Hi, we need a walking robot kit for next year. We already sell loose beams, pins and bricks for the common 8 mm system from our own lines, and shops keep asking for something that moves. It's for children of eight and up: they build a friendly two-legged robot with a head, arms that move as it walks and fingers they can pose, then program it from a phone. It should walk and turn on a table or hard floor at a metre a minute or better, for an hour on a charge. Plan on 50,000 a year.

Every piece has to fit what children own: 8 mm pitch with 0.2 mm between neighbours, 4.9 mm pin holes, 4.75 mm cross axles, 4.85 mm studs, 9.6 mm bricks, 3.2 mm plates, 5.9 mm tow balls. Our toolroom holds fits to 0.01 mm, but it's busy, so go easy on shapes that only this robot can use. A child builds it by hand, without tools. Standing, it can be 250 mm high and 170 mm wide at most, to suit the shop shelf, and no more than 550 g.

Keep the supply at 3.7 V and charge it from USB-C. A child mustn't reach the battery without a tool, and a leg held by a hand mustn't cook anything. It has to pass EN 71 and EN 62115. When a program ends, it should stay standing on a board tilted 15 degrees any way. I want it boxed for 35 dollars factory cost, so watch anything expensive that you use more than once.

---

## What walking asks for

At 490 g, my mass estimate, the robot weighs 4.8 N. One foot must carry all of that while the other swings, and the worst places for the load are the sole's outer and inner edges. A metre a minute is 17 mm/s. The 35 dollar aim bears hardest on motors, since most of the rest can be small plastic pieces.

## Two motors, not four or one

A motor at each hip and ankle would be the simplest to control. But the small angular motors made for this system weigh 24 g each, so two more bring 490 g to 538 g and double the dearest bought item. One motor for everything is cheapest, but it ties leaning to striding. The soles can't pitch, so a toe or heel would land early and shorten the step, and the robot couldn't steer.

I use two motors. One turns a stride crankshaft that swings both legs, the other a lean crankshaft that rolls both feet. Left and right cranks sit half a turn apart. The controller runs the two shafts through a table of angles.

## Feet that lean instead of interlacing

Feet that reach past the centre line would keep the body balanced without leaning. They shift up to 38 mm past each other either way, so a 7.7 mm toe bar would need a gap of 7.7 + 2 × 37.7 = 83 mm in the other foot. That is nearly the whole 96 mm length.

So each sole stops 4 mm short of the centre line and the body leans. With the centre of mass near the torso's middle, 100 mm up, a tilt of about 5° carries it over the flat of the sole, which starts 8 mm out. Each ankle rolls 13° down and 23° up.

The soles reach 76 mm out on each side. One more hole each way would make the robot 168 mm wide and use up the allowance.

## Stride: a slot in the leg

Each crank is an ordinary beam of two holes, so its throw is 8 mm. Its pin runs in a slot in the leg, 56 mm below the shoulder, and swings the leg asin(8/56) = 8.2° each way. From shoulder to sole is 132 mm, so a step can be at most 2 × 132 × 8/56 = 38 mm. Play and the gait leave about 31 mm, by estimate.

A 16 mm throw would double the swing, but the heel, 52 mm behind the leg, would then dip 15 mm instead of 7 mm. Longer legs also lengthen the step, but four more holes would use up the 250 mm of height.

With a floor friction of 0.5, the sole pushes 2.4 N. With the pin at its nearest, 48 mm from the shoulder, the crank needs 2.4 × 132/48 × 8 = 53 N·mm. The motor is rated at 60 and reaches 128 at the driver's current limit.

The leg also keys the shoulder axle, so the arm swings with it and needs no drive.

## Lean: a low crank and a ball link

A ball link joins each lean crank to its foot, 40 mm outside the ankle. With all 4.8 N on the outer edge, at most 60 mm from the ankle, an upright link carries 4.8 × 60/40 = 7.2 N. In walking the loaded link leans by up to about 37°, which makes it 7.2/cos 37° = 9 N, so the crank needs up to 9 × 8 = 72 N·mm. After two gear meshes the motor gives 49 rated and 104 peak, so this is allowed only briefly. How warm the motor gets when it recurs for an hour is to be tested.

The crankshaft must lie low, near the feet. A motor on that axis would run into the chassis frame, so the motor sits higher and drives through two pairs of module 1 gears, 18 to 18 teeth and 16 to 16. Both are one to one, so each reading of the motor's angle sensor means one crank angle.

A step is three moves, in which the busier crank turns 105°, 85° and 110°, or 300° in all. At 250°/s, or 42 rpm, that takes 1.2 s. The motor runs free at 65 rpm and has 0.15 × (1 − 42/65) = 0.053 N·m left at 42. Heavier moments slow the walk.

## Keeping the leg straight

With the weight on the sole's inner edge, at most 12 mm inside the ankle, the link pulls as well and the ankle carries up to 4.8 × 52/40 = 6.2 N. The ankle lies 24 mm inside the leg, so the leg wants to lean inward with 6.2 × 24 = 150 N·mm. Through a pin hole the leg's section has about 87 mm⁴, which gives 150 × 3.9/87 = 7 MPa, little for ABS. Play at the shoulder matters more. A T-shaped beam therefore runs beside the leg, 0.2 mm off and 80 mm below the shoulder, and takes 150/80 = 1.9 N. Its bar also bears the lean drive's axles.

The slotted leg, this T, the 18-tooth gear and the 33.5 mm ball link are the four shapes made specially for the drive. Even the long lean crankshaft is built from axles of three and five modules that the kit uses elsewhere.

## Materials and moulds

The kit needs 3.2 million black two-module pins a year, and its fits are hundredths of a millimetre: a pin's friction band is 0.04 mm over its hole, a stud 0.02 mm over its seat. Printing gives neither the rate nor the fit. Everything plastic is injection moulded, which also serves the cost aim.

Beams, panels, bricks and the hub case are ABS, which is stiff and holds its size. Pins, axles, gears, ball links and the fingers' clips are acetal, because they spring or slide. The shoulder tyres are TPE.

Beams have 0.6° of draft each way from a parting at mid-thickness. They are 7.7 mm across, so about 0.8 mm of rim remains beside each 6.0 mm recess and the mould fills. Cross holes grip an axle by two tips only, so the hub can spring and a child can push it on.

## The hub is the back

A case of 40 × 88 × 16 mm forms the middle of the robot's back, so it replaces a panel. It holds the board with its Bluetooth controller and motor driver, a protected 500 mAh cell with a thermistor, the USB-C socket and a slide switch. The cell sits on foam in a cradle with 2.6 mm left to swell. Four screws close the lid, which faces into the robot.

The driver limits each motor to 0.51 A, and the controller cuts a motor that is held for half a second. The switch cuts drives and controller together. Both motors sit in the torso, so no lead crosses a joint, and each lead has a loop that lets the back come off before it is unplugged.

## Order of building

The factory builds only the hub. The child stacks the chassis round the motors, adds gears and cranks, then legs, chest, flanks and back. Shoulder axles, wheels, arms, links and head follow. Gears and cranks may go on any way round, as long as left and right cranks are half a turn apart, because the hub learns each zero once, with the antenna's mast as a setting pin.

## Check against the brief

- **Volume and system fit:** met. Moulding suits 50,000 a year, and the pieces are drawn to your sizes: 8 mm pitch, 4.9 mm pin holes, 4.75 mm axles, 4.85 mm studs, 9.6 mm bricks, 3.2 mm plates and 5.9 mm tow balls. Neighbours have 0.2 mm between them, or 0.3 mm where two beams lie edge to edge.
- **Few special shapes:** met. Of 71 moulded shapes, four in the drive and the hub's shell and lid are the main ones.
- **Size:** met. It is just under 220 mm high in stride, of 250 allowed, and 152 mm wide, of 170.
- **Mass:** 490 g by estimate, of 550 allowed, to be weighed.
- **Speed:** 31 mm in 1.2 s is 1.5 m a minute, to be tested.
- **Turning:** to be tested. It steps with one foot and slides it back. I expect 3 to 16° a time, depending on the floor, so headings will be rough.
- **One hour at 3.7 V:** to be tested. The cell allows 0.5 A on average. At an estimated 0.02 N·m a crank, the motors' torque takes 2 × 0.6 × 0.02/0.15 = 0.16 A, which leaves the rest for idling losses and the hub.
- **15° board:** met by estimate. Programs end with legs together, the heels 44 mm behind the centre of mass and 100 mm below it, which gives 24°. That is the worst way, as the soles reach 52 mm forward and 72 mm sideways. Switched off in mid-stride, it stands only about 10° backward.
- **Arms and fingers:** met. Arms swing 8.2° each way with the legs. Fingers swing 82° and thumbs 91°, by hand, in clips bored 0.1 mm under their bar; how long these keep their grip is to be tested.
- **Building without tools:** to be tested. The wheel is the hardest push, at about 30 N.
- **Phone, 3.7 V and USB-C:** the cell meets the 3.7 V. The Bluetooth controller, motor driver and USB-C socket are specified but not drawn, and the phone's program is still to be written.
- **Battery access:** met by the four screws.
- **Held legs:** to be tested; the current limit and the cut-out are there for this.
- **EN 71 and EN 62115:** to be tested.
- **35 dollars:** not costed. Two motors, shared shapes and factory work on the hub alone serve it. Before moulds are ordered, the motors, hub, moulded pieces and packing must be priced and added up.

The swinging foot only skims the floor, so rugs will stop it. Full lean at full stride can topple it, and the gait never asks for both.

design.py (build123d, millimetres) builds the pieces and their assembly, and ends with product, the parts list, where each made piece names the folder of its shop programs. Part 1 of 2:

FILE: design.py
"""Walking robot, a construction kit of moulded beams, pins and bricks with a Bluetooth hub."""

import math
from collections import defaultdict
from contextlib import contextmanager
from functools import cache
from itertools import pairwise

from build123d import *


# Beams and their holes, to the common brick system, whose ground and polished moulds hold its fits to 0.01
PITCH = 8
GAP = 0.2  # between neighbours
MODULE = PITCH - GAP
HALF = MODULE / 2
BEAM_R = 3.85  # over the system's 3.7, so that the rim beside a recess fills
HOLE_D = 4.9
RECESS_D = 6.0  # takes the system's pin collar of 5.9
RECESS_DEPTH = 0.9
LAND = HALF - RECESS_DEPTH  # from the middle of a hole to the step that a pin's lip catches
DRAFT = 0.6
LEAN = math.tan(math.radians(DRAFT))
WALL = 1.5
POCKET = ((0.25, 1.0), (1.25, 2.8))  # a quarter of the coring between two holes
POCKET_DEPTH = 2.4
LEAD_IN = 0.3
ELBOW_ANGLE = 53
BRACE_FOOT, BRACE_TOP, BRACE_W = 12.5, 11.5, 1.2
THROW = PITCH  # each crank is a beam of two holes
CRANK_W, SHOULDER_W = 8, 15  # holes up the leg
YOKE_R, YOKE_OVER = 4.8, 0.5  # the leg round its slot, and the crank pin's room at each end
RELIEF_R = 5  # of the hollow in the leg that clears the foot's outer rail
GUIDE_HOLES = 3  # by which the T beam's stem runs on ahead of its pin, past the leg's foremost place
ARM_LEAD = 5  # degrees by which the leg keys the shoulder axle, and with it the arm, ahead of itself

# Cross axles and what grips them
AXLE_D = 4.75
CROSS_D = 4.8  # over the tips of a cross hole
CROSS_GRIP = 4.72  # over the two tips that alone grip the axle, so that the hub springs and a finger pushes it on
AXLE_ARM, CROSS_ARM = 1.85, 1.88
FLANGE_D, FLANGE_T = 5.8, 0.8
BUSH_R, BUSH_WAIST_R, BUSH_RIM = 3.6, 3.3, 1.1
CROSS_FLARE = 10  # degrees, at the mouths of a cross hole in a beam
CHEEK_T, EYE_SLOT_W, EYE_SLOT_L = 1.2, 1.2, 5.0
JOINER_FLUTE = 2.0  # from the axis to the walls of its flutes

# Pins. Each end goes in and comes out at about 10 N, and a beam slides over a long pin's middle at about 6 N.
SHANK_D, SMOOTH_D = 4.85, 4.7
FRICTION_D, FRICTION_L = 4.94, 3.0  # a band in the middle of each module, where the pin springs
PIN_BORE = 3.1
LIP_D, LIP_W, LIP_RAMP = 5.5, 2.4, 40  # the ramp that lets a lip out again, in degrees
LIP_FOOT, LIP_END, PIN_TIP = 1.0, 0.55, 0.1  # back from the end of the pin's last module
WINDOW_W, WINDOW_L, SLOT_W = 2.2, 6.0, 1.2  # through each module, and on to the tip
BALL_D, NECK_D, BALL_BORE = 5.9, 3.6, 1.4  # the system's tow ball

# Ball link
LINK_L = 33.5
SOCKET_R, SOCKET_H, SOCKET_PLAY, SOCKET_MOUTH, SOCKET_SPLIT = 4.2, 4.8, 0.1, 5.5, 1.0
SOCKET_LIPS, SOCKET_LIP_ARC = 3, 50  # at each mouth, and the degrees that each spans
SOCKET_CREST = math.sqrt((BALL_D / 2 + SOCKET_PLAY) ** 2 - (SOCKET_MOUTH / 2) ** 2)
LINK_RIB, LINK_W = 1.5, 4.2
LINK_H = 3.0  # the shank is lower than the sockets, so that it passes over its crank when the foot rolls up

# Panels, in holes and millimetres
PANEL_HOLES, CROWN_HOLES = 11, 7
PANEL_EDGE, PANEL_ROUND = 0.8, 3.0  # the corners, and the long edges of a flat panel's face
GROOVE_W, GROOVE_L, GROOVE_DEPTH = 2.8, 72, 0.4
CURVE_OUT, CURVE_DOWN, CURVE_R = 2 * PITCH, PITCH, 20  # the outer row of holes, and the arc through both rows
KEYHOLE_R, KEYHOLE_W, KEYHOLE_L = 3.7, 5, 6.5
SLIT_W, SLIT_L = 1.0, 3.3
END_POCKETS = (((4.7, -2.7), (11.3, -2.7), (11.3, -0.5), (8, 1.1), (4.7, 2.1)), ((12.4, -1.3), (12.4, -3.9), (15.2, -3.3)))
END_POCKET_DEPTHS, END_HOLE_DEPTH = (6.2, 3.5), 5.8

# Bricks, to the common brick system
PLATE_H, BRICK_H = 3.2, 9.6
STUD_D, STUD_H = 4.85, 1.8
SEAT_D, SEAT_H = 4.83, 1.9  # the room that grips a stud
SEAT_RELIEF_D, SEAT_LAND = 4.88, 2.4  # a round seat is relieved between two lands
ROOF = 1.3
TUBE_D, TUBE_FLATS = 6.7, 6.52
SIDE_HOLE_H = 5.8
SLOPE_LIP, SLOPE_H = 2.0, 5.6
BRACKET_T = 1.6
BAR_D, BAR_H, BAR_ARM_W, BAR_ARM_R = 3.2, 2.2, 1.6, 2.2  # the system's 3.2 bar
CLIP_W, CLIP_R, CLIP_BORE, CLIP_MOUTH, CLIP_SLIT, CLIP_H = 3.2, 2.5, 3.1, 2.9, 2.6, 6.4
FINGER_R = 7.4
ANTENNA_BALL_D, ANTENNA_BALL_FLAT, ANTENNA_SOCKET = 10.2, 3.8, 6.0

# Shoulder wheel
WHEEL_R, WHEEL_RIM, WHEEL_DISC_R, WHEEL_GROOVE, WHEEL_CORING_D = 14.6, 1.3, 11.9, 2.9, 4.0
TYRE_BORE_R, TYRE_BASE_R, TYRE_BAR_R, TYRE_R = 14.15, 16.9, 17.6, 18.2  # its bore is stretched 3% onto the wheel
TREADS, TREAD_W, TREAD_BLOCK = 24, 2.1, 3.6

# Gears. Both pairs are one to one, so that each angle of the lean motor's sensor means one angle of its crankshaft.
GEAR_MODULE, PRESSURE_ANGLE, BACKLASH, GEAR_FACE = 1, 20, 0.2, 3.8
GEAR_RIM, GEAR_WEB = 3.5, 1.6  # in from the tips, and between rim and hub
STRAIGHT_TEETH, STRAIGHT_TIP_R = 16, 9  # for axles two holes apart
SLANT_TEETH, SLANT_SHIFT, SLANT_TIP_R = 18, -0.05, 9.9  # for axles one hole along and two up

# Angular motor of the brick system, 3 x 3 x 5 modules: a cross hole right through its output, and three pin holes on each side of its tail
MOTOR_W, MOTOR_L, MOTOR_NOSE_R, MOTOR_OUTPUT_D = 3 * PITCH - GAP, 5 * PITCH - GAP, 8, 9
MOTOR_TAIL = 3  # holes above the output
MOTOR_RPM, MOTOR_RATED, MOTOR_STALL, MESH_EFFICIENCY = 65, 0.06, 0.15, 0.9  # free, N m, N m
CELL_VOLTS, STALL_AMPS, TRIP_VOLTS, SENSE_OHMS = 3.7, 0.6, 0.2, 0.39  # the driver chops the current at TRIP_VOLTS over its sense resistor
MOTOR_PEAK = MOTOR_STALL * TRIP_VOLTS / SENSE_OHMS / STALL_AMPS

# Hub, seen from behind, with z from the lid's face to the robot's back
HUB_W, HUB_H, HUB_D, HUB_CORNER = 5 * PITCH - GAP, PANEL_HOLES * PITCH - GAP, 2 * PITCH - GAP, 2.5
HUB_PIN_Y, HUB_PIN_Z = 3 * PITCH, HUB_D - HALF
LIP_H, LIP_T = 1.4, 1.2
BOARD_W, BOARD_H, BOARD_T, BOARD_Z = 35.6, 83.6, 1.2, 3.5
BOARD_TOP = BOARD_Z + BOARD_T
SCREW_X, SCREW_Y = 13.5, 37
SCREW_D, SCREW_L, SCREW_HEAD_D, SCREW_HEAD_H = 2.2, 9.5, 4.2, 1.8
SCREW_CLEAR, SCREW_PILOT, BOSS_D, SCREW_SEAT = 2.5, 1.85, 4.8, 2.0
USB_W, USB_H = 12.8, 5.0  # round the body of a USB-C plug
SWITCH_Y, SWITCH_L, SWITCH_W, SWITCH_H = -30, 8.6, 4.4, 4.7  # slide switch SS12D07
SLIDER_W, SLIDER_H, SLIDER_TRAVEL, SLIDER_PLAY = 2, 6, 2, 0.4
WELL_L, WELL_W, WELL_DEPTH = 14, 9, 2.5  # for a fingertip, round the slider
LAMP_X, LAMP_D = 11, 2
CELL_W, CELL_H, CELL_T, CELL_Y, CELL_PLAY, PAD_T = 30, 30, 6, 1, 0.5, 1  # on a foam pad, with 2.6 left to swell
CELL_PORT, CELL_PORT_L, CELL_PORT_W, CELL_PORT_H = (-7, -21.5), 4.4, 9.9, 5.5  # JST PH, three ways, lying; from its middle to its mouth
CELL_PLUG_W, CELL_LEAD_X, PORT_PITCH = 6.9, 9, 2
CRADLE_T, CRADLE_NOTCH_W, CRADLE_NOTCH_H, CRADLE_RIB_L = 1.4, 8, 5.5, 2.5
SOCKET_X, SOCKET_Y, SOCKET_ROW = 8, 19.4, 0.55  # the motors' sockets, and their row of pins off the middle
PORT_W, PORT_T, PORT_H, PORT_FLOOR = 11.9, 4.5, 6, 1.2  # JST PH, five ways
PLUG_W, PLUG_T, PLUG_H, PLUG_KEY, PLUG_GRIP = 10.9, 3.4, 8, 7, 0.04
LEAD_T = 1.0  # a flat lead

X, Y, Z = Vector(1, 0, 0), Vector(0, 1, 0), Vector(0, 0, 1)
UP, DOWN = (Align.CENTER, Align.CENTER, Align.MIN), (Align.CENTER, Align.CENTER, Align.MAX)
ALONG_X, ALONG_Y = (0, 90, 0), (90, 0, 0)
CUT = Mode.SUBTRACT


def polar(radius, degrees):
    return Vector(radius * math.cos(math.radians(degrees)), radius * math.sin(math.radians(degrees)))


# ---------------------------------------------------------------- features that many pieces share


@cache
def pin_hole(length=MODULE):
    """A pin hole along z, with a recess at each end for a pin's collar or lip."""
    step = length / 2 - RECESS_DEPTH
    upper = [(HOLE_D / 2, step), (RECESS_D / 2 - 2 * LEAN, step), (RECESS_D / 2, length / 2), (0, length / 2)]
    with BuildPart() as hole:
        with BuildSketch(Plane.XZ):
            Polygon(*upper, *[(r, -z) for r, z in reversed(upper)], align=None)
        revolve(axis=Axis.Z)
    return hole.part


@cache
def cross_section(tips=CROSS_D, arm=CROSS_ARM, grip=CROSS_GRIP):
    with BuildSketch() as cross:
        Rectangle(PITCH, arm)
        Circle(grip / 2, mode=Mode.INTERSECT)
        Rectangle(arm, PITCH)
        Circle(tips / 2, mode=Mode.INTERSECT)
    return cross.sketch


@cache
def cross_hole(length=MODULE):
    """A hole along z that grips a cross axle."""
    with BuildPart() as hole:
        extrude(cross_section(), amount=length / 2, both=True)
    return hole.part


@cache
def flared_cross_hole(length=MODULE):
    """The same with a lead-in at both mouths, where the two halves of a mould form it."""
    with BuildPart() as hole:
        extrude(cross_section(), amount=length / 2 - RECESS_DEPTH)
        extrude(hole.faces().sort_by(Axis.Z)[-1], amount=RECESS_DEPTH, taper=-CROSS_FLARE)
        mirror(about=Plane.XY)
    return hole.part


@cache
def cross_shaft(length):
    """A cross axle along x, chamfered at both ends."""
    tip, end = AXLE_D / 2, length / 2
    with BuildPart() as shaft:
        extrude(Plane.YZ * cross_section(AXLE_D, AXLE_ARM, AXLE_D), amount=end, both=True)
        with BuildSketch():
            with Locations((end, tip), (-end, tip)):
                Rectangle(2 * LEAD_IN, 2 * LEAD_IN, rotation=45)
        revolve(axis=Axis.X, mode=CUT)
    return shaft.part


@cache
def coring():
    """The pockets between two holes, on the face at z = HALF."""
    (waist, inner), (wide, outer) = POCKET
    with BuildPart() as pockets:
        with BuildSketch(Plane.XY.offset(HALF)):
            with PolarLocations(0, 2):
                Polygon((-waist, inner), (waist, inner), (wide, outer), (-wide, outer), align=None)
        extrude(amount=-POCKET_DEPTH, taper=2 * DRAFT)
    return pockets.part


@cache
def boss():
    """The collar of one module round a hole along z."""
    with BuildPart() as collar:
        with BuildSketch():
            Circle(BEAM_R)
        extrude(amount=HALF, both=True, taper=DRAFT)
    return collar.part


@cache
def eye(reach):
    """A slotted sleeve along y between two cheeks that reach toward +x; its cross hole is cut last."""
    with BuildPart() as sleeve:
        with BuildSketch(Plane.XZ.offset(-HALF), Plane.XZ.offset(HALF - CHEEK_T)):
            Circle(BEAM_R)
            Rectangle(reach, 2 * BEAM_R, align=(Align.MIN, Align.CENTER))
        extrude(amount=CHEEK_T)
        Cylinder(BUSH_WAIST_R, MODULE, rotation=ALONG_Y)
        Box(reach, MODULE, 3 * WALL, align=(Align.MIN, Align.CENTER, Align.CENTER))
        Box(EYE_SLOT_W, EYE_SLOT_L, PITCH, mode=CUT)
        with BuildSketch():
            Rectangle(4 * PITCH, MODULE)
        extrude(amount=PITCH, both=True, taper=DRAFT, mode=Mode.INTERSECT)
    return sleeve.part


@cache
def stud():
    with BuildPart() as knob:
        Cylinder(STUD_D / 2, STUD_H, align=UP)
        chamfer(knob.edges().sort_by(Axis.Z)[-1], LEAD_IN)
    return knob.part


@cache
def round_seat(depth=SEAT_H):
    """A round hole on z = 0 with two lands that grip a stud."""
    with BuildPart() as seat:
        with BuildSketch():
            Circle(SEAT_RELIEF_D / 2)
            Rectangle(PITCH, SEAT_LAND, rotation=45, mode=CUT)
            Circle(SEAT_D / 2)
        extrude(amount=depth)
    return seat.part


@cache
def tube(depth=SEAT_H):
    """The outside of a tube under a brick, with a flat for each of the four studs round it."""
    with BuildPart() as post:
        with BuildSketch():
            Circle(TUBE_D / 2)
            Rectangle(TUBE_FLATS, TUBE_FLATS, rotation=45, mode=Mode.INTERSECT)
        extrude(amount=depth)
    return post.part


# ---------------------------------------------------------------- beams


def beam(runs, crosses=(), thick=MODULE):
    """A beam with its holes along z and the first at the origin. runs: (steps, direction); crosses: the holes that take an axle."""
    holes, legs, between = [Vector()], [], []
    for steps, direction in runs:
        legs.append((Location(holes[-1] + polar(steps * PITCH / 2, direction), direction), steps * PITCH))
        for _ in range(steps):
            between.append(Location(holes[-1] + polar(PITCH / 2, direction), direction))
            holes.append(holes[-1] + polar(PITCH, direction))
    with BuildPart() as part:
        with BuildSketch():
            for middle, length in legs:
                with Locations(middle):
                    SlotCenterToCenter(length, 2 * BEAM_R)
        extrude(amount=thick / 2, both=True, taper=DRAFT)
        with Locations(*[at for k, at in enumerate(holes) if k not in crosses]):
            add(pin_hole(thick), mode=CUT)
        for k in crosses:
            with Locations(Location(holes[k], runs[-1][1] if k else 0)):
                add(flared_cross_hole(thick), mode=CUT)
        if thick == MODULE:
            with Locations(*between), Locations(Rot(0, 0, 0), Rot(180, 0, 0)):
                add(coring(), mode=CUT)
    return part.part


def make_beam_1():
    with BuildPart() as part:
        add(boss())
        add(pin_hole(), mode=CUT)
    return part.part


def make_beam_2():
    return beam([(1, 0)], crosses=[0])


def make_beam_3():
    return beam([(2, 0)])


def make_beam_5():
    return beam([(4, 0)])


def make_beam_7():
    return beam([(6, 0)])


def make_beam_9():
    return beam([(8, 0)])


def make_beam_11():
    return beam([(10, 0)])


def make_beam_13():
    return beam([(12, 0)])


def make_leg():
    """A beam along x with a cross hole for the shoulder at its top, and a slot for the stride crank's pin."""
    top, slot = SHOULDER_W * PITCH, 2 * (THROW + YOKE_OVER)
    holes = [w for w in range(SHOULDER_W + 1) if abs(w - CRANK_W) > 1]
    with BuildPart() as part:
        with BuildSketch():
            with Locations((top / 2, 0)):
                SlotCenterToCenter(top, 2 * BEAM_R)
            with Locations((CRANK_W * PITCH, 0)):
                SlotCenterToCenter(slot, 2 * YOKE_R)
        extrude(amount=HALF, both=True, taper=DRAFT)
        with BuildPart(mode=CUT):  # the slot, recessed like a hole
            with BuildSketch():
                with Locations((CRANK_W * PITCH, 0)):
                    SlotCenterToCenter(slot, HOLE_D)
            extrude(amount=LAND)
            with BuildSketch(Plane.XY.offset(HALF)):
                with Locations((CRANK_W * PITCH, 0)):
                    SlotCenterToCenter(slot, RECESS_D)
            extrude(amount=-RECESS_DEPTH, taper=2 * DRAFT)
            mirror(about=Plane.XY)
        with Locations(*[(w * PITCH, 0) for w in holes[:-1]]):
            add(pin_hole(), mode=CUT)
        with Locations((top, 0)):
            add(flared_cross_hole(), rotation=(0, 0, -ARM_LEAD), mode=CUT)
        with Locations(*[(PITCH / 2, 0, way * (LAND + RELIEF_R)) for way in (-1, 1)]):
            Cylinder(RELIEF_R, 2 * PITCH, rotation=ALONG_Y, mode=CUT)
        with Locations(*[((w + 0.5) * PITCH, 0) for w in holes if w + 1 in holes]), Locations(Rot(0, 0, 0), Rot(180, 0, 0)):
            add(coring(), mode=CUT)
    return part.part


def make_t_beam():
    """A T with its stem along x and its pin's hole at the origin. The loaded leg leans on the stem, and never leaves it in its swing."""
    runs = (((-GUIDE_HOLES, 0), (1, 0), GUIDE_HOLES + 2), ((2, -1), (0, 1), 2))  # first hole, way, steps
    with BuildPart() as part:
        holes, between = set(), []
        with BuildSketch():
            for (x, y), (u, v), steps in runs:
                holes |= {((x + k * u) * PITCH, (y + k * v) * PITCH) for k in range(steps + 1)}
                between += [Location(Vector(x + (k + 0.5) * u, y + (k + 0.5) * v) * PITCH, 90 * v) for k in range(steps)]
                with Locations(Vector(x + steps * u / 2, y + steps * v / 2) * PITCH):
                    SlotCenterToCenter(steps * PITCH, 2 * BEAM_R, rotation=90 * v)
        extrude(amount=HALF, both=True, taper=DRAFT)
        with Locations(*sorted(holes)):
            add(pin_hole(), mode=CUT)
        with Locations(*between), Locations(Rot(0, 0, 0), Rot(180, 0, 0)):
            add(coring(), mode=CUT)
    return part.part


def make_bent_beam():
    return beam([(3, 0), (3, -ELBOW_ANGLE)], crosses=[0, 6])


def make_thin_beam():
    return beam([(2, 0)], crosses=[0, 2], thick=HALF)


def make_triangle():
    """A thin beam of five holes along x with a braced stem of two more along y."""
    with BuildPart() as part:
        with BuildSketch():
            Polygon((-BRACE_FOOT, BEAM_R), (BRACE_FOOT, BEAM_R), (BEAM_R, BRACE_TOP), (-BEAM_R, BRACE_TOP), align=None)
            offset(amount=-BRACE_W, kind=Kind.INTERSECTION, mode=CUT)
            SlotCenterToCenter(4 * PITCH, 2 * BEAM_R)
            with Locations((0, PITCH)):
                SlotCenterToCenter(2 * PITCH, 2 * BEAM_R, rotation=90)
        extrude(amount=HALF / 2, both=True)
        with Locations((-PITCH, 0), (0, 0), (PITCH, 0), (0, PITCH), (0, 2 * PITCH)):
            add(pin_hole(HALF), mode=CUT)
        with GridLocations(4 * PITCH, 0, 2, 1):
            add(flared_cross_hole(HALF), mode=CUT)
    return part.part


def make_frame():
    """Seven holes along x and five along y; those along x face up and sideways in turn, those along y all sideways between the corners."""
    long, short = 3 * PITCH, 2 * PITCH
    with BuildPart() as part:
        with BuildSketch():
            RectangleRounded(2 * (long + BEAM_R), 2 * (short + BEAM_R), BEAM_R)
        extrude(amount=HALF, both=True, taper=DRAFT)
        with BuildSketch():
            Rectangle(2 * (long - LAND), 2 * (short - LAND))
        extrude(amount=HALF, both=True, taper=-DRAFT, mode=CUT)
        with GridLocations(2 * PITCH, 2 * short, 2, 2):
            Cone(BEAM_R - GAP / 2, BEAM_R - GAP / 2 - HALF * LEAN, HALF, align=UP)
            Cone(BEAM_R - GAP / 2 - HALF * LEAN, BEAM_R - GAP / 2, HALF, align=DOWN)
        with GridLocations(2 * PITCH, 2 * short, 4, 2):
            add(pin_hole(), mode=CUT)
        with GridLocations(2 * PITCH, 2 * short, 3, 2):
            add(pin_hole(), rotation=ALONG_Y, mode=CUT)
        with PolarLocations(long, 2), Locations(Rot(0, 90, 90)):
            with GridLocations(PITCH, 0, 3, 1):
                add(pin_hole(), mode=CUT)
            with GridLocations(PITCH, 0, 4, 1):
                add(coring(), mode=CUT)
    return part.part


# ---------------------------------------------------------------- panels


def flat_panel(columns):
    """Eleven holes along x, its smooth face up; hollow from below between four rails with pin holes."""
    end, side = (PANEL_HOLES - 1) * PITCH / 2, (columns - 1) * PITCH / 2
    with BuildPart() as part:
        with BuildSketch():
            RectangleRounded(2 * (end + HALF), 2 * (side + HALF), PANEL_EDGE)
        extrude(amount=HALF, both=True, taper=DRAFT)
        with BuildSketch(Plane.YZ):  # its long edges fall away, and leave a collar round each hole
            with Locations((0, HALF)):
                RectangleRounded(2 * (side + HALF), 2 * MODULE, PANEL_ROUND, align=(Align.CENTER, Align.MAX))
        extrude(amount=2 * end, both=True, mode=Mode.INTERSECT)
        with GridLocations(PITCH, 2 * side, PANEL_HOLES - 4, 2):
            Cylinder(BEAM_R, MODULE - 2 * HALF * LEAN, rotation=ALONG_Y)
        with BuildSketch(Plane.XY.offset(HALF - WALL)):
            Rectangle(2 * (end - LAND), 2 * (side - LAND))
        extrude(amount=WALL - MODULE, taper=-DRAFT, mode=CUT)
        with BuildSketch(Plane.XY.offset(HALF - PANEL_ROUND + PANEL_EDGE)):
            with GridLocations(2 * end, 2 * side, 2, 2):
                Rectangle(MODULE - 2 * WALL, MODULE - 2 * WALL)
        extrude(amount=PANEL_ROUND - PANEL_EDGE - MODULE, taper=-DRAFT, mode=CUT)
        with GridLocations(2 * (end - PITCH), 2 * side, 2, 2):
            with Locations((0, 0, -HALF)):
                Cone(BEAM_R - MODULE * LEAN - GAP / 2, BEAM_R - GAP / 2, MODULE - WALL / 2, align=UP)
            add(boss())
            add(pin_hole(), mode=CUT)
        with GridLocations(PITCH, 2 * side, PANEL_HOLES - 4, 2):
            add(pin_hole(), rotation=ALONG_Y, mode=CUT)
        with GridLocations(2 * end, PITCH, 2, columns - 2):
            add(pin_hole(), rotation=ALONG_X, mode=CUT)
        with Locations((0, 0, HALF)), GridLocations(0, 2 * PITCH, 1, (columns - 1) // 2):
            Box(GROOVE_L, GROOVE_W, 2 * GROOVE_DEPTH, mode=CUT)
    return part.part


def make_chest_panel():
    return flat_panel(5)


def make_flank_panel():
    return flat_panel(3)


def curved_panel(holes):
    """Its length along y. The inner row of holes lies at the origin, and the skin curves out and down to the outer row."""
    end = holes * PITCH / 2 - GAP / 2
    middle, outer, through = end - MODULE, Vector(CURVE_OUT, -CURVE_DOWN), end + GAP / 2 - 1.5 * PITCH
    centre, skin = Vector(0, -CURVE_R), CURVE_R + BEAM_R
    tangent = centre + (outer - centre).normalized() * skin
    inner_wall, outer_wall, foot = CURVE_OUT - BEAM_R, CURVE_OUT + BEAM_R - GAP, -CURVE_DOWN - HALF
    with BuildPart() as part:
        with BuildSketch(Plane.XZ):  # the end blocks' section
            with BuildLine():
                RadiusArc((0, BEAM_R), tangent, skin)
                Polyline(tangent, outer, (inner_wall, -CURVE_DOWN), (inner_wall - BEAM_R * LEAN, -BEAM_R), (0, -BEAM_R), (0, BEAM_R))
            make_face()
            with Locations((0, 0), outer):
                Circle(BEAM_R)
        extrude(amount=end, both=True)
        with BuildSketch(Plane.XZ):  # the two rails between them
            lean = HALF * LEAN
            Polygon((-HALF, 0), (lean - HALF, -BEAM_R), (0, -BEAM_R), (0, BEAM_R), (LEAD_IN - HALF, BEAM_R), (lean - HALF, BEAM_R - LEAD_IN), align=None)
            Polygon((CURVE_OUT, -CURVE_DOWN), (CURVE_OUT, foot), (outer_wall - lean, foot), (outer_wall, -CURVE_DOWN), align=None)
        extrude(amount=middle, both=True)
        with BuildPart(mode=CUT):  # the hollow under the skin
            with BuildSketch(Plane.XY.offset(foot)):
                with Locations(((LAND + outer_wall - WALL) / 2, 0)):
                    Rectangle(outer_wall - WALL - LAND + 2 * GAP, 2 * middle + GAP)
            extrude(amount=2 * PITCH, taper=DRAFT)
            with Locations((0, 0, -CURVE_R)):
                Cylinder(skin - WALL, 2 * end, rotation=ALONG_Y, mode=Mode.INTERSECT)
        with Locations((CURVE_OUT, 0, -CURVE_DOWN)), GridLocations(0, 2 * through, 1, 2):
            with Locations((0, 0, HALF)):
                Cone(KEYHOLE_R, KEYHOLE_R + PITCH * LEAN, PITCH, align=UP, mode=CUT)
                Box(KEYHOLE_L, KEYHOLE_W, PITCH, align=(Align.MAX, Align.CENTER, Align.MIN), mode=CUT)
            add(boss())
            add(pin_hole(), mode=CUT)
        with GridLocations(0, PITCH, 1, holes - 2):
            add(pin_hole(), rotation=ALONG_X, mode=CUT)
        with BuildSketch():
            with Locations((-HALF, 0)), GridLocations(0, 2 * middle + SLIT_W, 1, 2):
                Rectangle(2 * SLIT_L, SLIT_W)
        extrude(amount=PITCH / 2, both=True, taper=-DRAFT, mode=CUT)
        add(panel_end_cores(end), mode=CUT)
    return part.part


@cache
def panel_end_cores(end):
    """The blind pin holes and the pockets in both ends of a curved panel."""
    with BuildPart() as cores:
        with BuildSketch(Plane.XZ.offset(end)):
            with Locations((0, 0), (CURVE_OUT, -CURVE_DOWN)):
                Circle(RECESS_D / 2)
        extrude(amount=-RECESS_DEPTH, taper=2 * DRAFT)
        with BuildSketch(Plane.XZ.offset(end)):
            with Locations((0, 0), (CURVE_OUT, -CURVE_DOWN)):
                Circle(HOLE_D / 2)
        extrude(amount=-END_HOLE_DEPTH)
        for corners, depth in zip(END_POCKETS, END_POCKET_DEPTHS):
            with BuildSketch(Plane.XZ.offset(end)):
                Polygon(*corners, align=None)
            extrude(amount=-depth, taper=DRAFT)
        mirror(about=Plane.XZ)
    return cores.part


def make_corner_panel():
    return curved_panel(PANEL_HOLES)


def make_crown_panel():
    return curved_panel(CROWN_HOLES)


# ---------------------------------------------------------------- connectors


def cross_block(holes):
    """A cross hole along y at the origin, and pin holes along z toward +x."""
    with BuildPart() as part:
        with BuildSketch():
            with Locations(((holes + 1) * PITCH / 2, 0)):
                SlotOverall((holes - 1) * PITCH + 2 * BEAM_R, 2 * BEAM_R) if holes > 1 else Circle(BEAM_R)
        extrude(amount=HALF, both=True, taper=DRAFT)
        add(eye(PITCH))
        add(cross_hole(), rotation=ALONG_Y, mode=CUT)
        with Locations(*[(k * PITCH, 0) for k in range(1, holes + 1)]):
            add(pin_hole(), mode=CUT)
    return part.part


def make_cross_block():
    return cross_block(1)


def make_long_cross_block():
    return cross_block(2)


def make_eye_axle():
    """A cross hole along y, on an axle of one module along x."""
    with BuildPart() as part:
        add(eye(PITCH / 2 + GAP))
        with Locations((PITCH - GAP, 0)):
            add(cross_shaft(PITCH + GAP))
        add(cross_hole(), rotation=ALONG_Y, mode=CUT)
    return part.part


def make_straight_connector():
    """A pin hole along z between two cross sockets along x."""
    with BuildPart() as part:
        Cylinder(BUSH_R, 3 * PITCH - 4 * GAP, rotation=ALONG_X)
        add(boss())
        add(pin_hole(), mode=CUT)
        with GridLocations(2 * PITCH, 0, 2, 1):
            add(cross_hole(PITCH), rotation=ALONG_X, mode=CUT)
    return part.part


def make_axle_joiner():
    with BuildPart() as part:
        Cylinder(BUSH_R, 2 * PITCH - GAP, rotation=ALONG_X)
        with BuildSketch(Plane.YZ):
            with GridLocations(BUSH_R + JOINER_FLUTE, BUSH_R + JOINER_FLUTE, 2, 2):
                Rectangle(BUSH_R - JOINER_FLUTE, BUSH_R - JOINER_FLUTE)
        extrude(amount=PITCH - 2 * BUSH_RIM, both=True, mode=CUT)
        add(cross_hole(2 * PITCH), rotation=ALONG_X, mode=CUT)
    return part.part


def bush(length):
    end, step = length / 2, length / 2 - BUSH_RIM
    side = [(end, 0), (end, BUSH_R), (step, BUSH_R), (step - LEAD_IN, BUSH_WAIST_R)]
    with BuildPart() as part:
        with BuildSketch():
            Polygon(*side, *[(-x, r) for x, r in reversed(side)], align=None)
        revolve(axis=Axis.X)
        add(cross_hole(length), rotation=ALONG_X, mode=CUT)
    return part.part


def make_bush():
    return bush(MODULE)


def make_half_bush():
    return bush(HALF)


# ---------------------------------------------------------------- pins and axles, all along x


@cache
def prong(modules, friction=True):
    """One side of a pin, from its collar toward +x: a tube with a window through each module, so that its two halves spring.
    The last window runs out in a slit; the lips there catch behind a hole's step, and their ramps let them out at a pull."""
    end, shank, tip, lip, bore = modules * PITCH, (SHANK_D if friction else SMOOTH_D) / 2, SMOOTH_D / 2, LIP_D / 2, PIN_BORE / 2
    middles = [((k + 0.5) * PITCH, 0) for k in range(modules)]
    ramp = 1 / math.tan(math.radians(LIP_RAMP))
    foot, crest = (end - LIP_FOOT + (radius - HOLE_D / 2) * ramp for radius in (shank, lip))
    with BuildPart() as side:
        with BuildSketch():
            Polygon((0, 0), (FLANGE_T, 0), (FLANGE_T, bore - end * LEAN), (end - PIN_TIP, bore), (end - PIN_TIP, tip), (foot, shank), (FLANGE_T, shank),
                    (FLANGE_T, FLANGE_D / 2), (0, FLANGE_D / 2), align=None)
            if friction:
                with Locations(*middles), Locations((0, shank)):
                    Trapezoid(FRICTION_L + 2 * LEAD_IN, FRICTION_D / 2 - shank, math.degrees(math.atan2(FRICTION_D / 2 - shank, LEAD_IN)), align=(Align.CENTER, Align.MIN))
        revolve(axis=Axis.X)
        with BuildPart():  # a lip on each half
            with BuildSketch():
                Polygon((end - PIN_TIP, tip), (end - LIP_END, lip), (crest, lip), (foot, shank), align=None)
            revolve(axis=Axis.X)
            Box(2 * end, PITCH, LIP_W, mode=Mode.INTERSECT)
        with BuildSketch():
            with Locations(*middles):
                SlotOverall(WINDOW_L, WINDOW_W)
            with Locations((end, 0)):
                Rectangle(PITCH, SLOT_W)
        extrude(amount=PITCH / 2, both=True, mode=CUT)
    return side.part


def pin(modules, friction=True):
    """One module toward -x and the others toward +x."""
    with BuildPart() as part:
        add(prong(1, friction), rotation=(0, 0, 180))
        add(prong(modules - 1, friction))
    return part.part


def make_pin():
    return pin(2)


def make_long_pin():
    return pin(3)


def make_smooth_pin():
    return pin(2, friction=False)


def make_long_smooth_pin():
    return pin(3, friction=False)


def axle_pin(length):
    """A friction pin toward -x and an axle toward +x."""
    with BuildPart() as part:
        add(prong(1), rotation=(0, 0, 180))
        with Locations(((length - FLANGE_T) / 2, 0)):
            add(cross_shaft(length + FLANGE_T))
    return part.part


def make_axle_pin():
    return axle_pin(MODULE)


def make_mast():
    return axle_pin(MAST_H * PITCH + ANTENNA_SOCKET - GAP)


def make_stud_pin():
    with BuildPart() as part:
        add(prong(1), rotation=(0, 0, 180))
        add(stud(), rotation=ALONG_X)
    return part.part


def ball_pin(modules):
    with BuildPart() as part:
        add(prong(modules), rotation=(0, 0, 180))
        Cylinder(NECK_D / 2, PITCH / 2, rotation=ALONG_X, align=UP)
        with Locations((PITCH / 2, 0)):
            Sphere(BALL_D / 2, rotation=ALONG_X)
            with Locations((-NECK_D / 2, 0)):
                Cylinder(BALL_BORE / 2, BALL_D, rotation=ALONG_X, align=UP, mode=CUT)
    return part.part


def make_ball_pin():
    return ball_pin(1)


def make_long_ball_pin():
    return ball_pin(2)


def axle(modules):
    with BuildPart() as part:
        add(cross_shaft(modules * PITCH - GAP))
    return part.part


def make_axle_2():
    return axle(2)


def make_axle_3():
    return axle(3)


def make_axle_5():
    return axle(5)


def make_axle_9():
    return axle(9)


def make_stop_axle():
    with BuildPart() as part:
        add(axle(5.5))
        with Locations((part.part.bounding_box().min.X, 0)):
            Cylinder(FLANGE_D / 2, FLANGE_T - GAP / 4, rotation=ALONG_X, align=UP)
    return part.part


def lip_sectors(radius):
    """Where the lips of one mouth of a ball socket lie."""
    with BuildSketch() as sectors:
        with PolarLocations(0, SOCKET_LIPS, 180):
            Polygon((0, 0), polar(radius, -SOCKET_LIP_ARC / 2), polar(radius, SOCKET_LIP_ARC / 2), align=None)
    return sectors.sketch


def make_link():
    """Two split sockets, which snap over tow balls along z. The lips of one mouth lie between those of the other, so that neither hides steel."""
    seat, mouth, top = BALL_D / 2 + SOCKET_PLAY, SOCKET_MOUTH / 2, SOCKET_H / 2
    with BuildPart(mode=Mode.PRIVATE) as lips:
        with BuildSketch(Plane.XZ):
            with BuildLine():
                RadiusArc((seat, 0), (mouth, SOCKET_CREST), -seat)
                Polyline((mouth, SOCKET_CREST), (seat, top), (seat + GAP, top), (seat + GAP, 0), (seat, 0))
            make_face()
        revolve(axis=Axis.Z)
        extrude(lip_sectors(SOCKET_R), amount=top, mode=Mode.INTERSECT)
    with BuildPart() as part:
        Box(LINK_L, LINK_RIB, LINK_H)
        Box(LINK_L, LINK_W, LINK_RIB)
        with PolarLocations(LINK_L / 2, 2):
            Cylinder(SOCKET_R, SOCKET_H)
            Cylinder(seat, SOCKET_H, mode=CUT)
            add(lips.part)
            add(lips.part, rotation=(0, 180, 0))
            Box(2 * SOCKET_R, SOCKET_SPLIT, SOCKET_H, align=(Align.MIN, Align.CENTER, Align.CENTER), mode=CUT)
    return part.part


# ---------------------------------------------------------------- gears and wheels, all about z


def teeth_outline(teeth, shift, tip):
    """Involute teeth, the first on +x."""
    pitch, pressure = GEAR_MODULE * teeth / 2, math.radians(PRESSURE_ANGLE)
    base, root = pitch * math.cos(pressure), pitch - GEAR_MODULE * (1.25 - shift)
    thickness = GEAR_MODULE * (math.pi / 2 + 2 * shift * math.tan(pressure)) - BACKLASH / 2

    def half_angle(radius):
        roll = math.acos(min(base / radius, 1))
        return math.degrees(thickness / (2 * pitch) + math.tan(pressure) - pressure - math.tan(roll) + roll)

    flank = (base, (base + tip) / 2, tip)
    with BuildSketch() as outline:
        with BuildLine():
            for k in range(teeth):
                at, following = 360 * k / teeth, 360 * (k + 1) / teeth
                rise, fall = ([polar(r, at + way * half_angle(r)) for r in flank] for way in (-1, 1))
                ThreePointArc(*rise)
                Line(rise[-1], fall[-1])
                ThreePointArc(*fall[::-1])
                Polyline(fall[0], polar(root, at + half_angle(base)), polar(root, following - half_angle(base)), polar(base, following - half_angle(base)))
        make_face()
    return outline.sketch


def gear(teeth, shift, tip):
    """A toothed rim and a hub, with a thin web between them."""
    with BuildPart() as part:
        extrude(teeth_outline(teeth, shift, tip), amount=GEAR_FACE / 2, both=True)
        with Locations((0, 0, (GEAR_FACE + GEAR_WEB) / 2), (0, 0, -(GEAR_FACE + GEAR_WEB) / 2)):
            Cylinder(tip - GEAR_RIM, GEAR_FACE, mode=CUT)
        with BuildSketch():
            Circle(BUSH_WAIST_R)
        extrude(amount=HALF, both=True, taper=DRAFT)
        add(cross_hole(), mode=CUT)
    return part.part


def make_gear_16():
    return gear(STRAIGHT_TEETH, 0, STRAIGHT_TIP_R)


def make_gear_18():
    return gear(SLANT_TEETH, SLANT_SHIFT, SLANT_TIP_R)


def make_wheel():
    """Three cross holes along x and two pin holes along y."""
    with BuildPart() as part:
        with BuildSketch():
            Circle(WHEEL_R)
        extrude(amount=HALF, both=True, taper=DRAFT)
        for face in (Plane.XY.offset(HALF), Plane(origin=(0, 0, -HALF), x_dir=X, z_dir=-Z)):
            with BuildSketch(face):
                Circle(WHEEL_R - WHEEL_RIM)
                Circle(WHEEL_DISC_R, mode=CUT)
                with PolarLocations(PITCH, 4, 45):
                    Circle(WHEEL_CORING_D / 2)
            extrude(amount=-WHEEL_GROOVE, taper=2 * DRAFT, mode=CUT)
        with GridLocations(PITCH, 0, 3, 1):
            add(flared_cross_hole(), mode=CUT)
        with GridLocations(0, 2 * PITCH, 1, 2):
            add(pin_hole(), mode=CUT)
    return part.part


def make_tyre():
    """Bars right across the tread, with a higher block between each two."""
    with BuildPart() as part:
        Cylinder(TYRE_BASE_R, MODULE)
        with BuildPart(mode=Mode.PRIVATE) as bar:
            with BuildSketch(Plane.XZ):
                Polygon((TYRE_BORE_R, -HALF), (TYRE_BASE_R + GAP, -HALF), (TYRE_BAR_R, -TREAD_BLOCK / 2), (TYRE_BAR_R, TREAD_BLOCK / 2), (TYRE_BASE_R + GAP, HALF), (TYRE_BORE_R, HALF), align=None)
            extrude(amount=TREAD_W / 2, both=True)
        with PolarLocations(0, TREADS, 180 / TREADS):
            add(bar.part)
        with PolarLocations(TYRE_R, TREADS):
            Box(TYRE_R - TYRE_BORE_R, TREAD_W, TREAD_BLOCK, align=(Align.MAX, Align.CENTER, Align.CENTER))
        Cylinder(TYRE_BORE_R, MODULE, mode=CUT)
    return part.part


def make_antenna_ball():
    with BuildPart() as part:
        Sphere(ANTENNA_BALL_D / 2)
        split(bisect_by=Plane.XY.offset(-ANTENNA_BALL_FLAT))
        with Locations((0, 0, -ANTENNA_BALL_FLAT)):
            add(cross_hole(2 * ANTENNA_SOCKET), mode=CUT)
    return part.part


# ---------------------------------------------------------------- bricks, standing on z = 0


@cache
def underside(long, wide, depth=SEAT_H):
    """The hollow under a brick, less the tubes or pegs that grip the studs against its walls."""
    with BuildPart() as hollow:
        Box((long - 1) * PITCH + SEAT_D, (wide - 1) * PITCH + SEAT_D, SEAT_H, align=UP)
        if depth > SEAT_H + GAP:
            extrude(hollow.faces().sort_by(Axis.Z)[-1], amount=depth - SEAT_H, taper=DRAFT)
        if wide > 1 and long > 1:
            with GridLocations(PITCH, PITCH, long - 1, wide - 1):
                add(tube(depth), mode=CUT)
                add(round_seat(depth))
        elif long * wide > 1:
            with GridLocations(PITCH, PITCH, max(long - 1, 1), max(wide - 1, 1)):
                Cylinder((PITCH - SEAT_D) / 2, depth, align=UP, mode=CUT)
    return hollow.part


def brick(long, wide, height=PLATE_H, studs=True, depth=None):
    with BuildPart() as part:
        with BuildSketch():
            Rectangle(long * PITCH - GAP, wide * PITCH - GAP)
        extrude(amount=height, taper=DRAFT)
        add(underside(long, wide, depth or max(height - ROOF, SEAT_H)), mode=CUT)
        if studs:
            with Locations((0, 0, height)), GridLocations(PITCH, PITCH, long, wide):
                add(stud())
    return part.part


def make_plate_1x1():
    return brick(1, 1)


def make_plate_1x2():
    return brick(2, 1)


def make_plate_2x2():
    return brick(2, 2)


def make_plate_2x3():
    return brick(3, 2)


def make_plate_2x4():
    return brick(4, 2)


def make_tile_1x1():
    return brick(1, 1, studs=False)


def make_tile_1x2():
    return brick(2, 1, studs=False)


def make_tile_1x3():
    return brick(3, 1, studs=False)


def make_tile_2x2():
    return brick(2, 2, studs=False)


def make_tile_2x3():
    return brick(3, 2, studs=False)


def make_brick_1x1():
    return brick(1, 1, BRICK_H)


def make_side_stud_brick():
    with BuildPart() as part:
        add(brick(1, 1, BRICK_H))
        with Locations((SEAT_D / 2, 0, SIDE_HOLE_H)):
            Cylinder(STUD_D / 2, (PITCH - SEAT_D) / 2, rotation=ALONG_X, align=UP)
        with Locations((PITCH / 2, 0, SIDE_HOLE_H)):
            add(stud(), rotation=ALONG_X)
    return part.part


def make_holed_brick():
    with BuildPart() as part:
        add(brick(2, 1, BRICK_H, depth=SEAT_H))
        with Locations((0, 0, SIDE_HOLE_H)), GridLocations(PITCH, 0, 2, 1):
            add(pin_hole(), rotation=ALONG_Y, mode=CUT)
    return part.part


def slope(wide):
    """One stud along x, rising toward +x."""
    with BuildPart() as part:
        add(brick(1, wide, SLOPE_H, studs=False, depth=SEAT_H))
        with BuildSketch(Plane.XZ):
            Polygon((-HALF, SLOPE_LIP), (HALF - 2 * LEAD_IN, SLOPE_H), (-HALF, SLOPE_H), align=None)
        extrude(amount=wide * PITCH, both=True, mode=CUT)
    return part.part


def make_slope_1x1():
    return slope(1)


def make_slope_1x2():
    return slope(2)


def make_curved_slope():
    """Two studs each way, rising toward +x; its high half sits one plate up."""
    end, top = PITCH - GAP / 2, 2 * PLATE_H
    with BuildPart() as part:
        with BuildSketch():
            Rectangle(2 * end, 2 * end)
        extrude(amount=top, taper=DRAFT)
        with BuildSketch(Plane.XZ):
            with BuildLine():
                TangentArc((end - PITCH / 2, top), (-end, SLOPE_LIP), tangent=(-1, 0))
                Polyline((-end, SLOPE_LIP), (-end, top), (end - PITCH / 2, top))
            make_face()
            with Locations((-GAP / 2, 0)):
                Rectangle(PITCH, PLATE_H, align=Align.MIN)
        extrude(amount=PITCH, both=True, mode=CUT)
        with Locations((-PITCH / 2, 0, 0), (PITCH / 2, 0, PLATE_H)):
            add(underside(1, 2), mode=CUT)
    return part.part


def make_bracket():
    """A plate of two studs along y, with a hanging flange of four studs toward +x."""
    face, drop = PITCH / 2 + BRACKET_T, 2 * PITCH - GAP
    with BuildPart() as part:
        add(brick(1, 2))
        with BuildSketch(Plane.XZ):
            Polygon((SEAT_D / 2, 0), (PITCH / 2, 0), (PITCH / 2 + drop * LEAN, PLATE_H - drop), (face, PLATE_H - drop), (face, PLATE_H), (SEAT_D / 2, PLATE_H), align=None)
        extrude(amount=drop / 2, both=True)
        with Locations(Plane.YZ.offset(face)), Locations((0, PLATE_H - PITCH)), GridLocations(PITCH, PITCH, 2, 2):
            add(stud())
    return part.part


def round_plate(across, studs=True):
    """A round plate, notched at four places to clear the studs of what it sits on."""
    radius = (across * PITCH - GAP) / 2
    with BuildPart() as part:
        with BuildSketch():
            Circle(radius)
        extrude(amount=PLATE_H, taper=DRAFT)
        Cylinder(radius - WALL, SEAT_H, align=UP, mode=CUT)
        with Locations(*[(x * PITCH, y * PITCH) for x in (-1, 0, 1) for y in (-1, 0, 1) if abs(x) + abs(y) < across / 2]):
            add(tube())
            add(round_seat(), mode=CUT)
        with PolarLocations(radius, 4, 45):
            Box(4 * WALL, SEAT_D, SEAT_H, align=UP, mode=CUT)
        if studs:
            with Locations(*[at for at in GridLocations(PITCH, PITCH, across, across) if at.position.length < radius]), Locations((0, 0, PLATE_H)):
                add(stud())
            Cone(radius, radius - 2 * PLATE_H * LEAN, 2 * PLATE_H, align=UP, mode=Mode.INTERSECT)
    return part.part


def make_round_plate_2x2():
    return round_plate(2)


def make_round_plate_4x4():
    return round_plate(4)


def make_round_tile():
    return round_plate(2, studs=False)


def make_ring_tile():
    """A quarter of a ring about the origin, one stud wide."""
    inner, outer = PITCH + GAP / 2, 2 * PITCH - GAP / 2
    with BuildPart() as part:
        with BuildSketch():
            Circle(outer)
            Circle(inner, mode=CUT)
            with Locations((GAP / 2, GAP / 2)):
                Rectangle(outer, outer, align=Align.MIN, mode=Mode.INTERSECT)
        extrude(amount=PLATE_H, taper=DRAFT)
        with Locations((PITCH / 2, 1.5 * PITCH), (1.5 * PITCH, PITCH / 2)):
            add(round_seat(), mode=CUT)
        with PolarLocations(1.5 * PITCH * math.sqrt(2) - SEAT_D / 2, 1, 45):
            Box(PITCH, SEAT_D, SEAT_H, align=UP, mode=CUT)
    return part.part


@cache
def clip_mouth():
    """The bore and the flared mouth of a clip for the system's 3.2 bar, along y; a slit down to the tile lets the jaws spring."""
    with BuildSketch(Plane.XZ) as mouth:
        with Locations((0, CLIP_H)):
            Circle(CLIP_BORE / 2)
            Rectangle(CLIP_SLIT, CLIP_H - PLATE_H - LEAD_IN, align=(Align.CENTER, Align.MAX))
            throat = [(CLIP_MOUTH / 2, 0), (CLIP_MOUTH / 2, CLIP_BORE / 2 - LEAD_IN), (CLIP_BORE / 2 + GAP, CLIP_R)]
            Polygon(*throat, *[(-x, z) for x, z in reversed(throat)], align=None)
    return mouth.sketch


def make_clip_tile():
    with BuildPart() as part:
        add(brick(1, 1, studs=False))
        with BuildSketch(Plane.XY.offset(PLATE_H)):
            Rectangle(2 * CLIP_R, CLIP_W)
        extrude(amount=CLIP_H - PLATE_H + CLIP_BORE / 2 + LEAD_IN, taper=DRAFT)
        extrude(clip_mouth(), amount=CLIP_W, both=True, mode=CUT)
    return part.part


def make_handle_plate():
    """A plate of two studs along y, with a bar one module toward -x."""
    with BuildPart() as part:
        add(brick(1, 2))
        arms = (BAR_ARM_W - PITCH + GAP / 2, BAR_ARM_W / 2, PITCH - GAP / 2)
        with BuildSketch(*[Plane.XZ.offset(-y) for y in arms]):
            with Locations((-PITCH, BAR_H)):
                Circle(BAR_ARM_R)
            Polygon((-PITCH, 0), (-SEAT_D / 2, 0), (-SEAT_D / 2, PLATE_H), (-PITCH, PLATE_H), align=None)
        extrude(amount=BAR_ARM_W)
        with Locations((-PITCH, 0, BAR_H)):
            Cylinder(BAR_D / 2, 2 * PITCH - GAP, rotation=ALONG_Y)
    return part.part


def make_finger_brick():
    """A brick with a round nose at x = PITCH and a sunk stud on an overhang at the origin."""
    top, nose = BRICK_H + PLATE_H, PITCH + HALF
    with BuildPart() as part:
        with BuildSketch():
            with Locations((PITCH / 2, 0)):
                Rectangle(2 * PITCH - GAP, MODULE)
        extrude(amount=top, taper=DRAFT)
        with BuildSketch(Plane.XZ):
            with Locations((nose, top)):
                Rectangle(FINGER_R, FINGER_R, align=Align.MAX)
            with Locations((nose - FINGER_R - GAP / 2, top - FINGER_R)):
                Circle(FINGER_R, mode=CUT)
            Polygon((-PITCH, 0), (PITCH - HALF + BRICK_H * LEAN, 0), (PITCH - HALF, BRICK_H - PLATE_H), (-PITCH, BRICK_H - PLATE_H), align=None)
            Polygon((-PITCH, BRICK_H), (PITCH - HALF, BRICK_H), (PITCH - HALF + PLATE_H * LEAN, top), (-PITCH, top), align=None)
        extrude(amount=PITCH, both=True, mode=CUT)
        with Locations((PITCH, 0)):
            add(underside(1, 1, BRICK_H - ROOF), mode=CUT)
        with Locations((0, 0, BRICK_H - PLATE_H)):
            add(underside(1, 1), mode=CUT)
        with Locations((0, 0, BRICK_H)):
            add(stud())
    return part.part


# ---------------------------------------------------------------- hub


@cache
def switch_well():
    with BuildPart() as well:
        with BuildSketch(Plane.XY.offset(HUB_D)):
            with Locations((0, SWITCH_Y)):
                RectangleRounded(WELL_L, WELL_W, HUB_CORNER)
        extrude(amount=-WELL_DEPTH, taper=2 * DRAFT)
    return well.part

def make_hub_shell():
    """The robot's back: pin sockets at its sides, a cradle round the cell and a well for the switch."""
    floor, deep = HUB_D - WALL, HUB_D - 2 * WALL
    with BuildPart() as part:
        with BuildSketch(Plane.XY.offset(WALL)):
            RectangleRounded(HUB_W, HUB_H, HUB_CORNER)
        extrude(amount=HUB_D - WALL, taper=DRAFT)
        fillet(part.edges().group_by(Axis.Z)[-1], PANEL_EDGE)
        with BuildSketch(Plane.XY.offset(WALL)):
            RectangleRounded(HUB_W - 2 * WALL, HUB_H - 2 * WALL, HUB_CORNER - WALL)
        extrude(amount=deep, taper=DRAFT, mode=CUT)
        with BuildSketch(Plane.XY.offset(floor)):  # screw bosses
            with GridLocations(2 * SCREW_X, 2 * SCREW_Y, 2, 2):
                Circle(BOSS_D / 2)
        extrude(amount=BOARD_TOP - floor, taper=DRAFT)
        with BuildSketch(Plane.XY.offset(BOARD_TOP)):
            with GridLocations(2 * SCREW_X, 2 * SCREW_Y, 2, 2):
                Circle(SCREW_PILOT / 2)
        extrude(amount=floor - BOARD_TOP - WALL, taper=DRAFT, mode=CUT)
        with BuildSketch(Plane.XY.offset(floor)):  # pin sockets
            with GridLocations(4 * PITCH, 2 * HUB_PIN_Y, 2, 2):
                Rectangle(2 * LAND, MODULE)
        extrude(amount=HUB_PIN_Z - BEAM_R - floor, taper=DRAFT)
        with Locations((0, 0, HUB_PIN_Z)), GridLocations(4 * PITCH, 2 * HUB_PIN_Y, 2, 2):
            add(pin_hole(), rotation=ALONG_X, mode=CUT)
        with BuildSketch(Plane.XY.offset(floor)):  # the cradle: two walls across, which prop the back on the board, and ribs beside the cell
            with Locations((0, CELL_Y)):
                with GridLocations(0, CELL_H + 2 * CELL_PLAY + CRADLE_T, 1, 2):
                    Rectangle(HUB_W - WALL, CRADLE_T)
                with GridLocations(CELL_W + 2 * CELL_PLAY + CRADLE_RIB_L + WALL / 2, CELL_H / 2, 2, 2):
                    Rectangle(CRADLE_RIB_L + WALL / 2, CRADLE_T)
        extrude(amount=BOARD_TOP + GAP / 2 - floor, taper=DRAFT)
        with BuildSketch(Plane.XY.offset(BOARD_TOP)):  # the way for the cell's leads
            with Locations((CELL_LEAD_X, CELL_Y - CELL_H / 2)):
                Rectangle(CRADLE_NOTCH_W, 4 * WALL)
        extrude(amount=CRADLE_NOTCH_H, taper=DRAFT, mode=CUT)
        with BuildSketch(Plane.XY.offset(floor)):  # the well
            with Locations((0, SWITCH_Y)):
                RectangleRounded(WELL_L + 2 * WALL, WELL_W + 2 * WALL, HUB_CORNER + WALL)
        extrude(amount=-WELL_DEPTH, taper=DRAFT)
        add(switch_well(), mode=CUT)
        with Locations((0, SWITCH_Y, floor)):
            Box(SLIDER_W + SLIDER_TRAVEL + 2 * SLIDER_PLAY, SLIDER_W + 2 * SLIDER_PLAY, WELL_DEPTH, align=DOWN, mode=CUT)
            with GridLocations(2 * LAMP_X, 0, 2, 1):
                Cylinder(LAMP_D / 2, WALL, align=UP, mode=CUT)
        with BuildSketch(Plane.XY.offset(WALL)):  # the way to the USB-C socket
            with Locations((0, -HUB_H / 2)):
                Rectangle(USB_W, 4 * WALL)
        extrude(amount=BOARD_TOP + USB_H - WALL, taper=DRAFT, mode=CUT)
    return part.part


def make_hub_lid():
    with BuildPart() as part:
        with BuildSketch(Plane.XY.offset(WALL)):
            RectangleRounded(HUB_W, HUB_H, HUB_CORNER)
        extrude(amount=-WALL, taper=DRAFT)
        with BuildSketch(Plane.XY.offset(WALL)):  # a lip that locates it in the shell
            RectangleRounded(HUB_W - 2 * WALL - GAP, HUB_H - 2 * WALL - GAP, HUB_CORNER - WALL)
            Rectangle(HUB_W - 2 * (WALL + LIP_T) - GAP, HUB_H - 2 * (WALL + LIP_T) - GAP, mode=CUT)
        extrude(amount=LIP_H)
        with BuildSketch(Plane.XY.offset(WALL)):  # a rib that bears the board under the cradle
            with Locations((0, CELL_Y - (CELL_H + CRADLE_T) / 2 - CELL_PLAY)):
                Rectangle(CELL_W, LIP_T)
        extrude(amount=BOARD_Z - GAP / 2 - WALL, taper=DRAFT)
        with Locations((0, 0, WALL)), GridLocations(2 * SCREW_X, 2 * SCREW_Y, 2, 2):
            Cone(SCREW_HEAD_D / 2 + WALL, BOSS_D / 2 + GAP, BOARD_Z - WALL, align=UP)
        with GridLocations(2 * SCREW_X, 2 * SCREW_Y, 2, 2):
            Cone(SCREW_HEAD_D / 2 + 2 * GAP, SCREW_HEAD_D / 2 + GAP, SCREW_SEAT, align=UP, mode=CUT)
            Cylinder(SCREW_CLEAR / 2, BOARD_Z, align=UP, mode=CUT)
        with Locations((0, SOCKET_Y)), GridLocations(2 * SOCKET_X, 0, 2, 1):
            Box(PORT_W + 2 * LEAD_IN + GAP, PORT_T + 2 * LEAD_IN + GAP, WALL, align=UP, mode=CUT)
    return part.part


def make_hub_board():
    with BuildPart() as part:
        with BuildSketch():
            RectangleRounded(BOARD_W, BOARD_H, HUB_CORNER - WALL)
            with GridLocations(2 * SCREW_X, 2 * SCREW_Y, 2, 2):
                Circle(SCREW_CLEAR / 2, mode=CUT)
        extrude(amount=BOARD_T)
    return part.part


# ---------------------------------------------------------------- bought parts


def make_motor():
    """Its output lies along x through the origin, and its tail points up; the lead leaves between the tail's two cheeks."""
    tail = MOTOR_TAIL * PITCH
    with BuildPart() as part:
        with BuildSketch(Plane.YZ) as outline:
            with Locations((0, -MOTOR_W / 2)):
                Rectangle(MOTOR_W, MOTOR_L, align=(Align.CENTER, Align.MIN))
            fillet(outline.vertices().group_by(Axis.Y)[0], MOTOR_NOSE_R)
            fillet(outline.vertices().group_by(Axis.Y)[-1], BEAM_R)
        extrude(amount=MOTOR_W / 2, both=True)
        with Locations((0, 0, tail)):
            Box(PITCH + GAP, MOTOR_W, PITCH + GAP, mode=CUT)
            with GridLocations(2 * PITCH, PITCH, 2, 3):
                add(pin_hole(), rotation=ALONG_X, mode=CUT)
        Cylinder((MOTOR_OUTPUT_D + GAP) / 2, MOTOR_W, rotation=ALONG_X, mode=CUT)
    return part.part


def make_motor_output():
    with BuildPart() as part:
        Cylinder(MOTOR_OUTPUT_D / 2, MOTOR_W, rotation=ALONG_X)
        add(cross_hole(MOTOR_W), rotation=ALONG_X, mode=CUT)
        for way in (-1, 1):  # it grips only in its middle
            extrude(Plane.YZ.offset(way * FRICTION_L / 2) * cross_section(grip=CROSS_D), amount=way * MOTOR_W / 2, mode=CUT)
    return part.part


def make_cell():
    with BuildPart() as part:
        Box(CELL_W, CELL_H, CELL_T)
        fillet(part.edges().filter_by(Axis.Y), WALL)
    return part.part


def make_cell_pad():
    with BuildPart() as part:
        Box(CELL_W - 2 * WALL, CELL_H - 2 * WALL, PAD_T, align=UP)
    return part.part


def make_cell_socket():
    """JST PH, lying on the board with its mouth toward +x; its slot takes the plug's key."""
    with BuildPart() as part:
        with Locations((CELL_PORT_L, 0, CELL_PORT_H / 2)):
            Box(PORT_H, CELL_PORT_W, CELL_PORT_H, align=(Align.MAX, Align.CENTER, Align.CENTER))
            Box(2 * (PORT_H - PORT_FLOOR), CELL_PLUG_W - PLUG_GRIP, PLUG_T - PLUG_GRIP, mode=CUT)
            Box(2 * (PORT_H - PORT_FLOOR), CELL_PLUG_W / 2 + GAP, CELL_PORT_H, align=UP, mode=CUT)
    return part.part


def make_cell_plug():
    with BuildPart() as part:
        with Locations((CELL_PORT_L - PORT_H + (PLUG_H + PORT_FLOOR) / 2, 0, CELL_PORT_H / 2)):
            Box(PLUG_H - PORT_FLOOR, CELL_PLUG_W, PLUG_T)
            Box(PLUG_H - PORT_FLOOR, CELL_PLUG_W / 2, CELL_PORT_H / 2, align=UP)
    return part.part


def make_motor_socket():
    """JST PH, hanging from the board's underside at z = 0; its slot takes the plug's key."""
    with BuildPart() as part:
        Box(PORT_W, PORT_T, PORT_H, align=DOWN)
        with Locations((0, 0, -PORT_FLOOR)):
            Box(PLUG_W - PLUG_GRIP, PLUG_T - PLUG_GRIP, PORT_H, align=DOWN, mode=CUT)
            with Locations((0, PORT_T / 2)):
                Box(PLUG_KEY + GAP, PORT_T / 2, PORT_H, align=DOWN, mode=CUT)
    return part.part


def make_motor_plug():
    with BuildPart() as part:
        with Locations((0, 0, -PORT_FLOOR)):
            Box(PLUG_W, PLUG_T, PLUG_H - PORT_FLOOR, align=DOWN)
            Box(PLUG_KEY, PORT_T / 2, PLUG_H - PORT_FLOOR, align=(Align.CENTER, Align.MIN, Align.MAX))
    return part.part


def make_switch():
    with BuildPart() as part:
        Box(SWITCH_L, SWITCH_W, SWITCH_H, align=UP)
        with Locations((0, 0, SWITCH_H / 2)):
            Box(SLIDER_W + SLIDER_TRAVEL, SLIDER_W + GAP, SWITCH_H, align=UP, mode=CUT)
    return part.part


def make_switch_button():
    """The slider, switched on."""
    with BuildPart() as part:
        with Locations((-SLIDER_TRAVEL / 2, 0, SWITCH_H / 2)):
            Box(SLIDER_W, SLIDER_W, SWITCH_H / 2 + SLIDER_H, align=UP)
    return part.part


def make_screw():
    with BuildPart() as part:
        with BuildSketch(Plane.XZ):
            Polygon((0, -SCREW_L), (GAP, -SCREW_L), (SCREW_D / 2, SCREW_HEAD_H - SCREW_L), (SCREW_D / 2, 0), (SCREW_HEAD_D / 2, 0), (SCREW_HEAD_D / 2, 0.6 * SCREW_HEAD_H),
                    (SCREW_HEAD_D / 3, SCREW_HEAD_H), (0, SCREW_HEAD_H), align=None)
        revolve(axis=Axis.Z)
    return part.part


# ---------------------------------------------------------------- the kit: each mould in its colours

ABS, ACETAL = "ABS", "acetal (POM)"
WHITE, BLACK, RED, GREY = "#f4f4f2 plastic", "#141414 plastic", "#d21e19 plastic", "#a3a5a6 plastic"
BLUE, TAN, YELLOW, SMOKE = "#1f6cc0 plastic", "#d8c088 plastic", "#eed020 plastic", "#3c3c3c clear"

MOULDED = {
    "White beam 2": ("beam_2", ABS, WHITE),
    "White beam 3": ("beam_3", ABS, WHITE),
    "White beam 7": ("beam_7", ABS, WHITE),
    "White beam 9": ("beam_9", ABS, WHITE),
    "White beam 11": ("beam_11", ABS, WHITE),
    "White beam 13": ("beam_13", ABS, WHITE),
    "Leg": ("leg", ABS, WHITE),
    "Red beam 11": ("beam_11", ABS, RED),
    "Black beam 1": ("beam_1", ABS, BLACK),
    "Black beam 2": ("beam_2", ABS, BLACK),
    "Black beam 3": ("beam_3", ABS, BLACK),
    "Black beam 5": ("beam_5", ABS, BLACK),
    "Black beam 7": ("beam_7", ABS, BLACK),
    "Black beam 9": ("beam_9", ABS, BLACK),
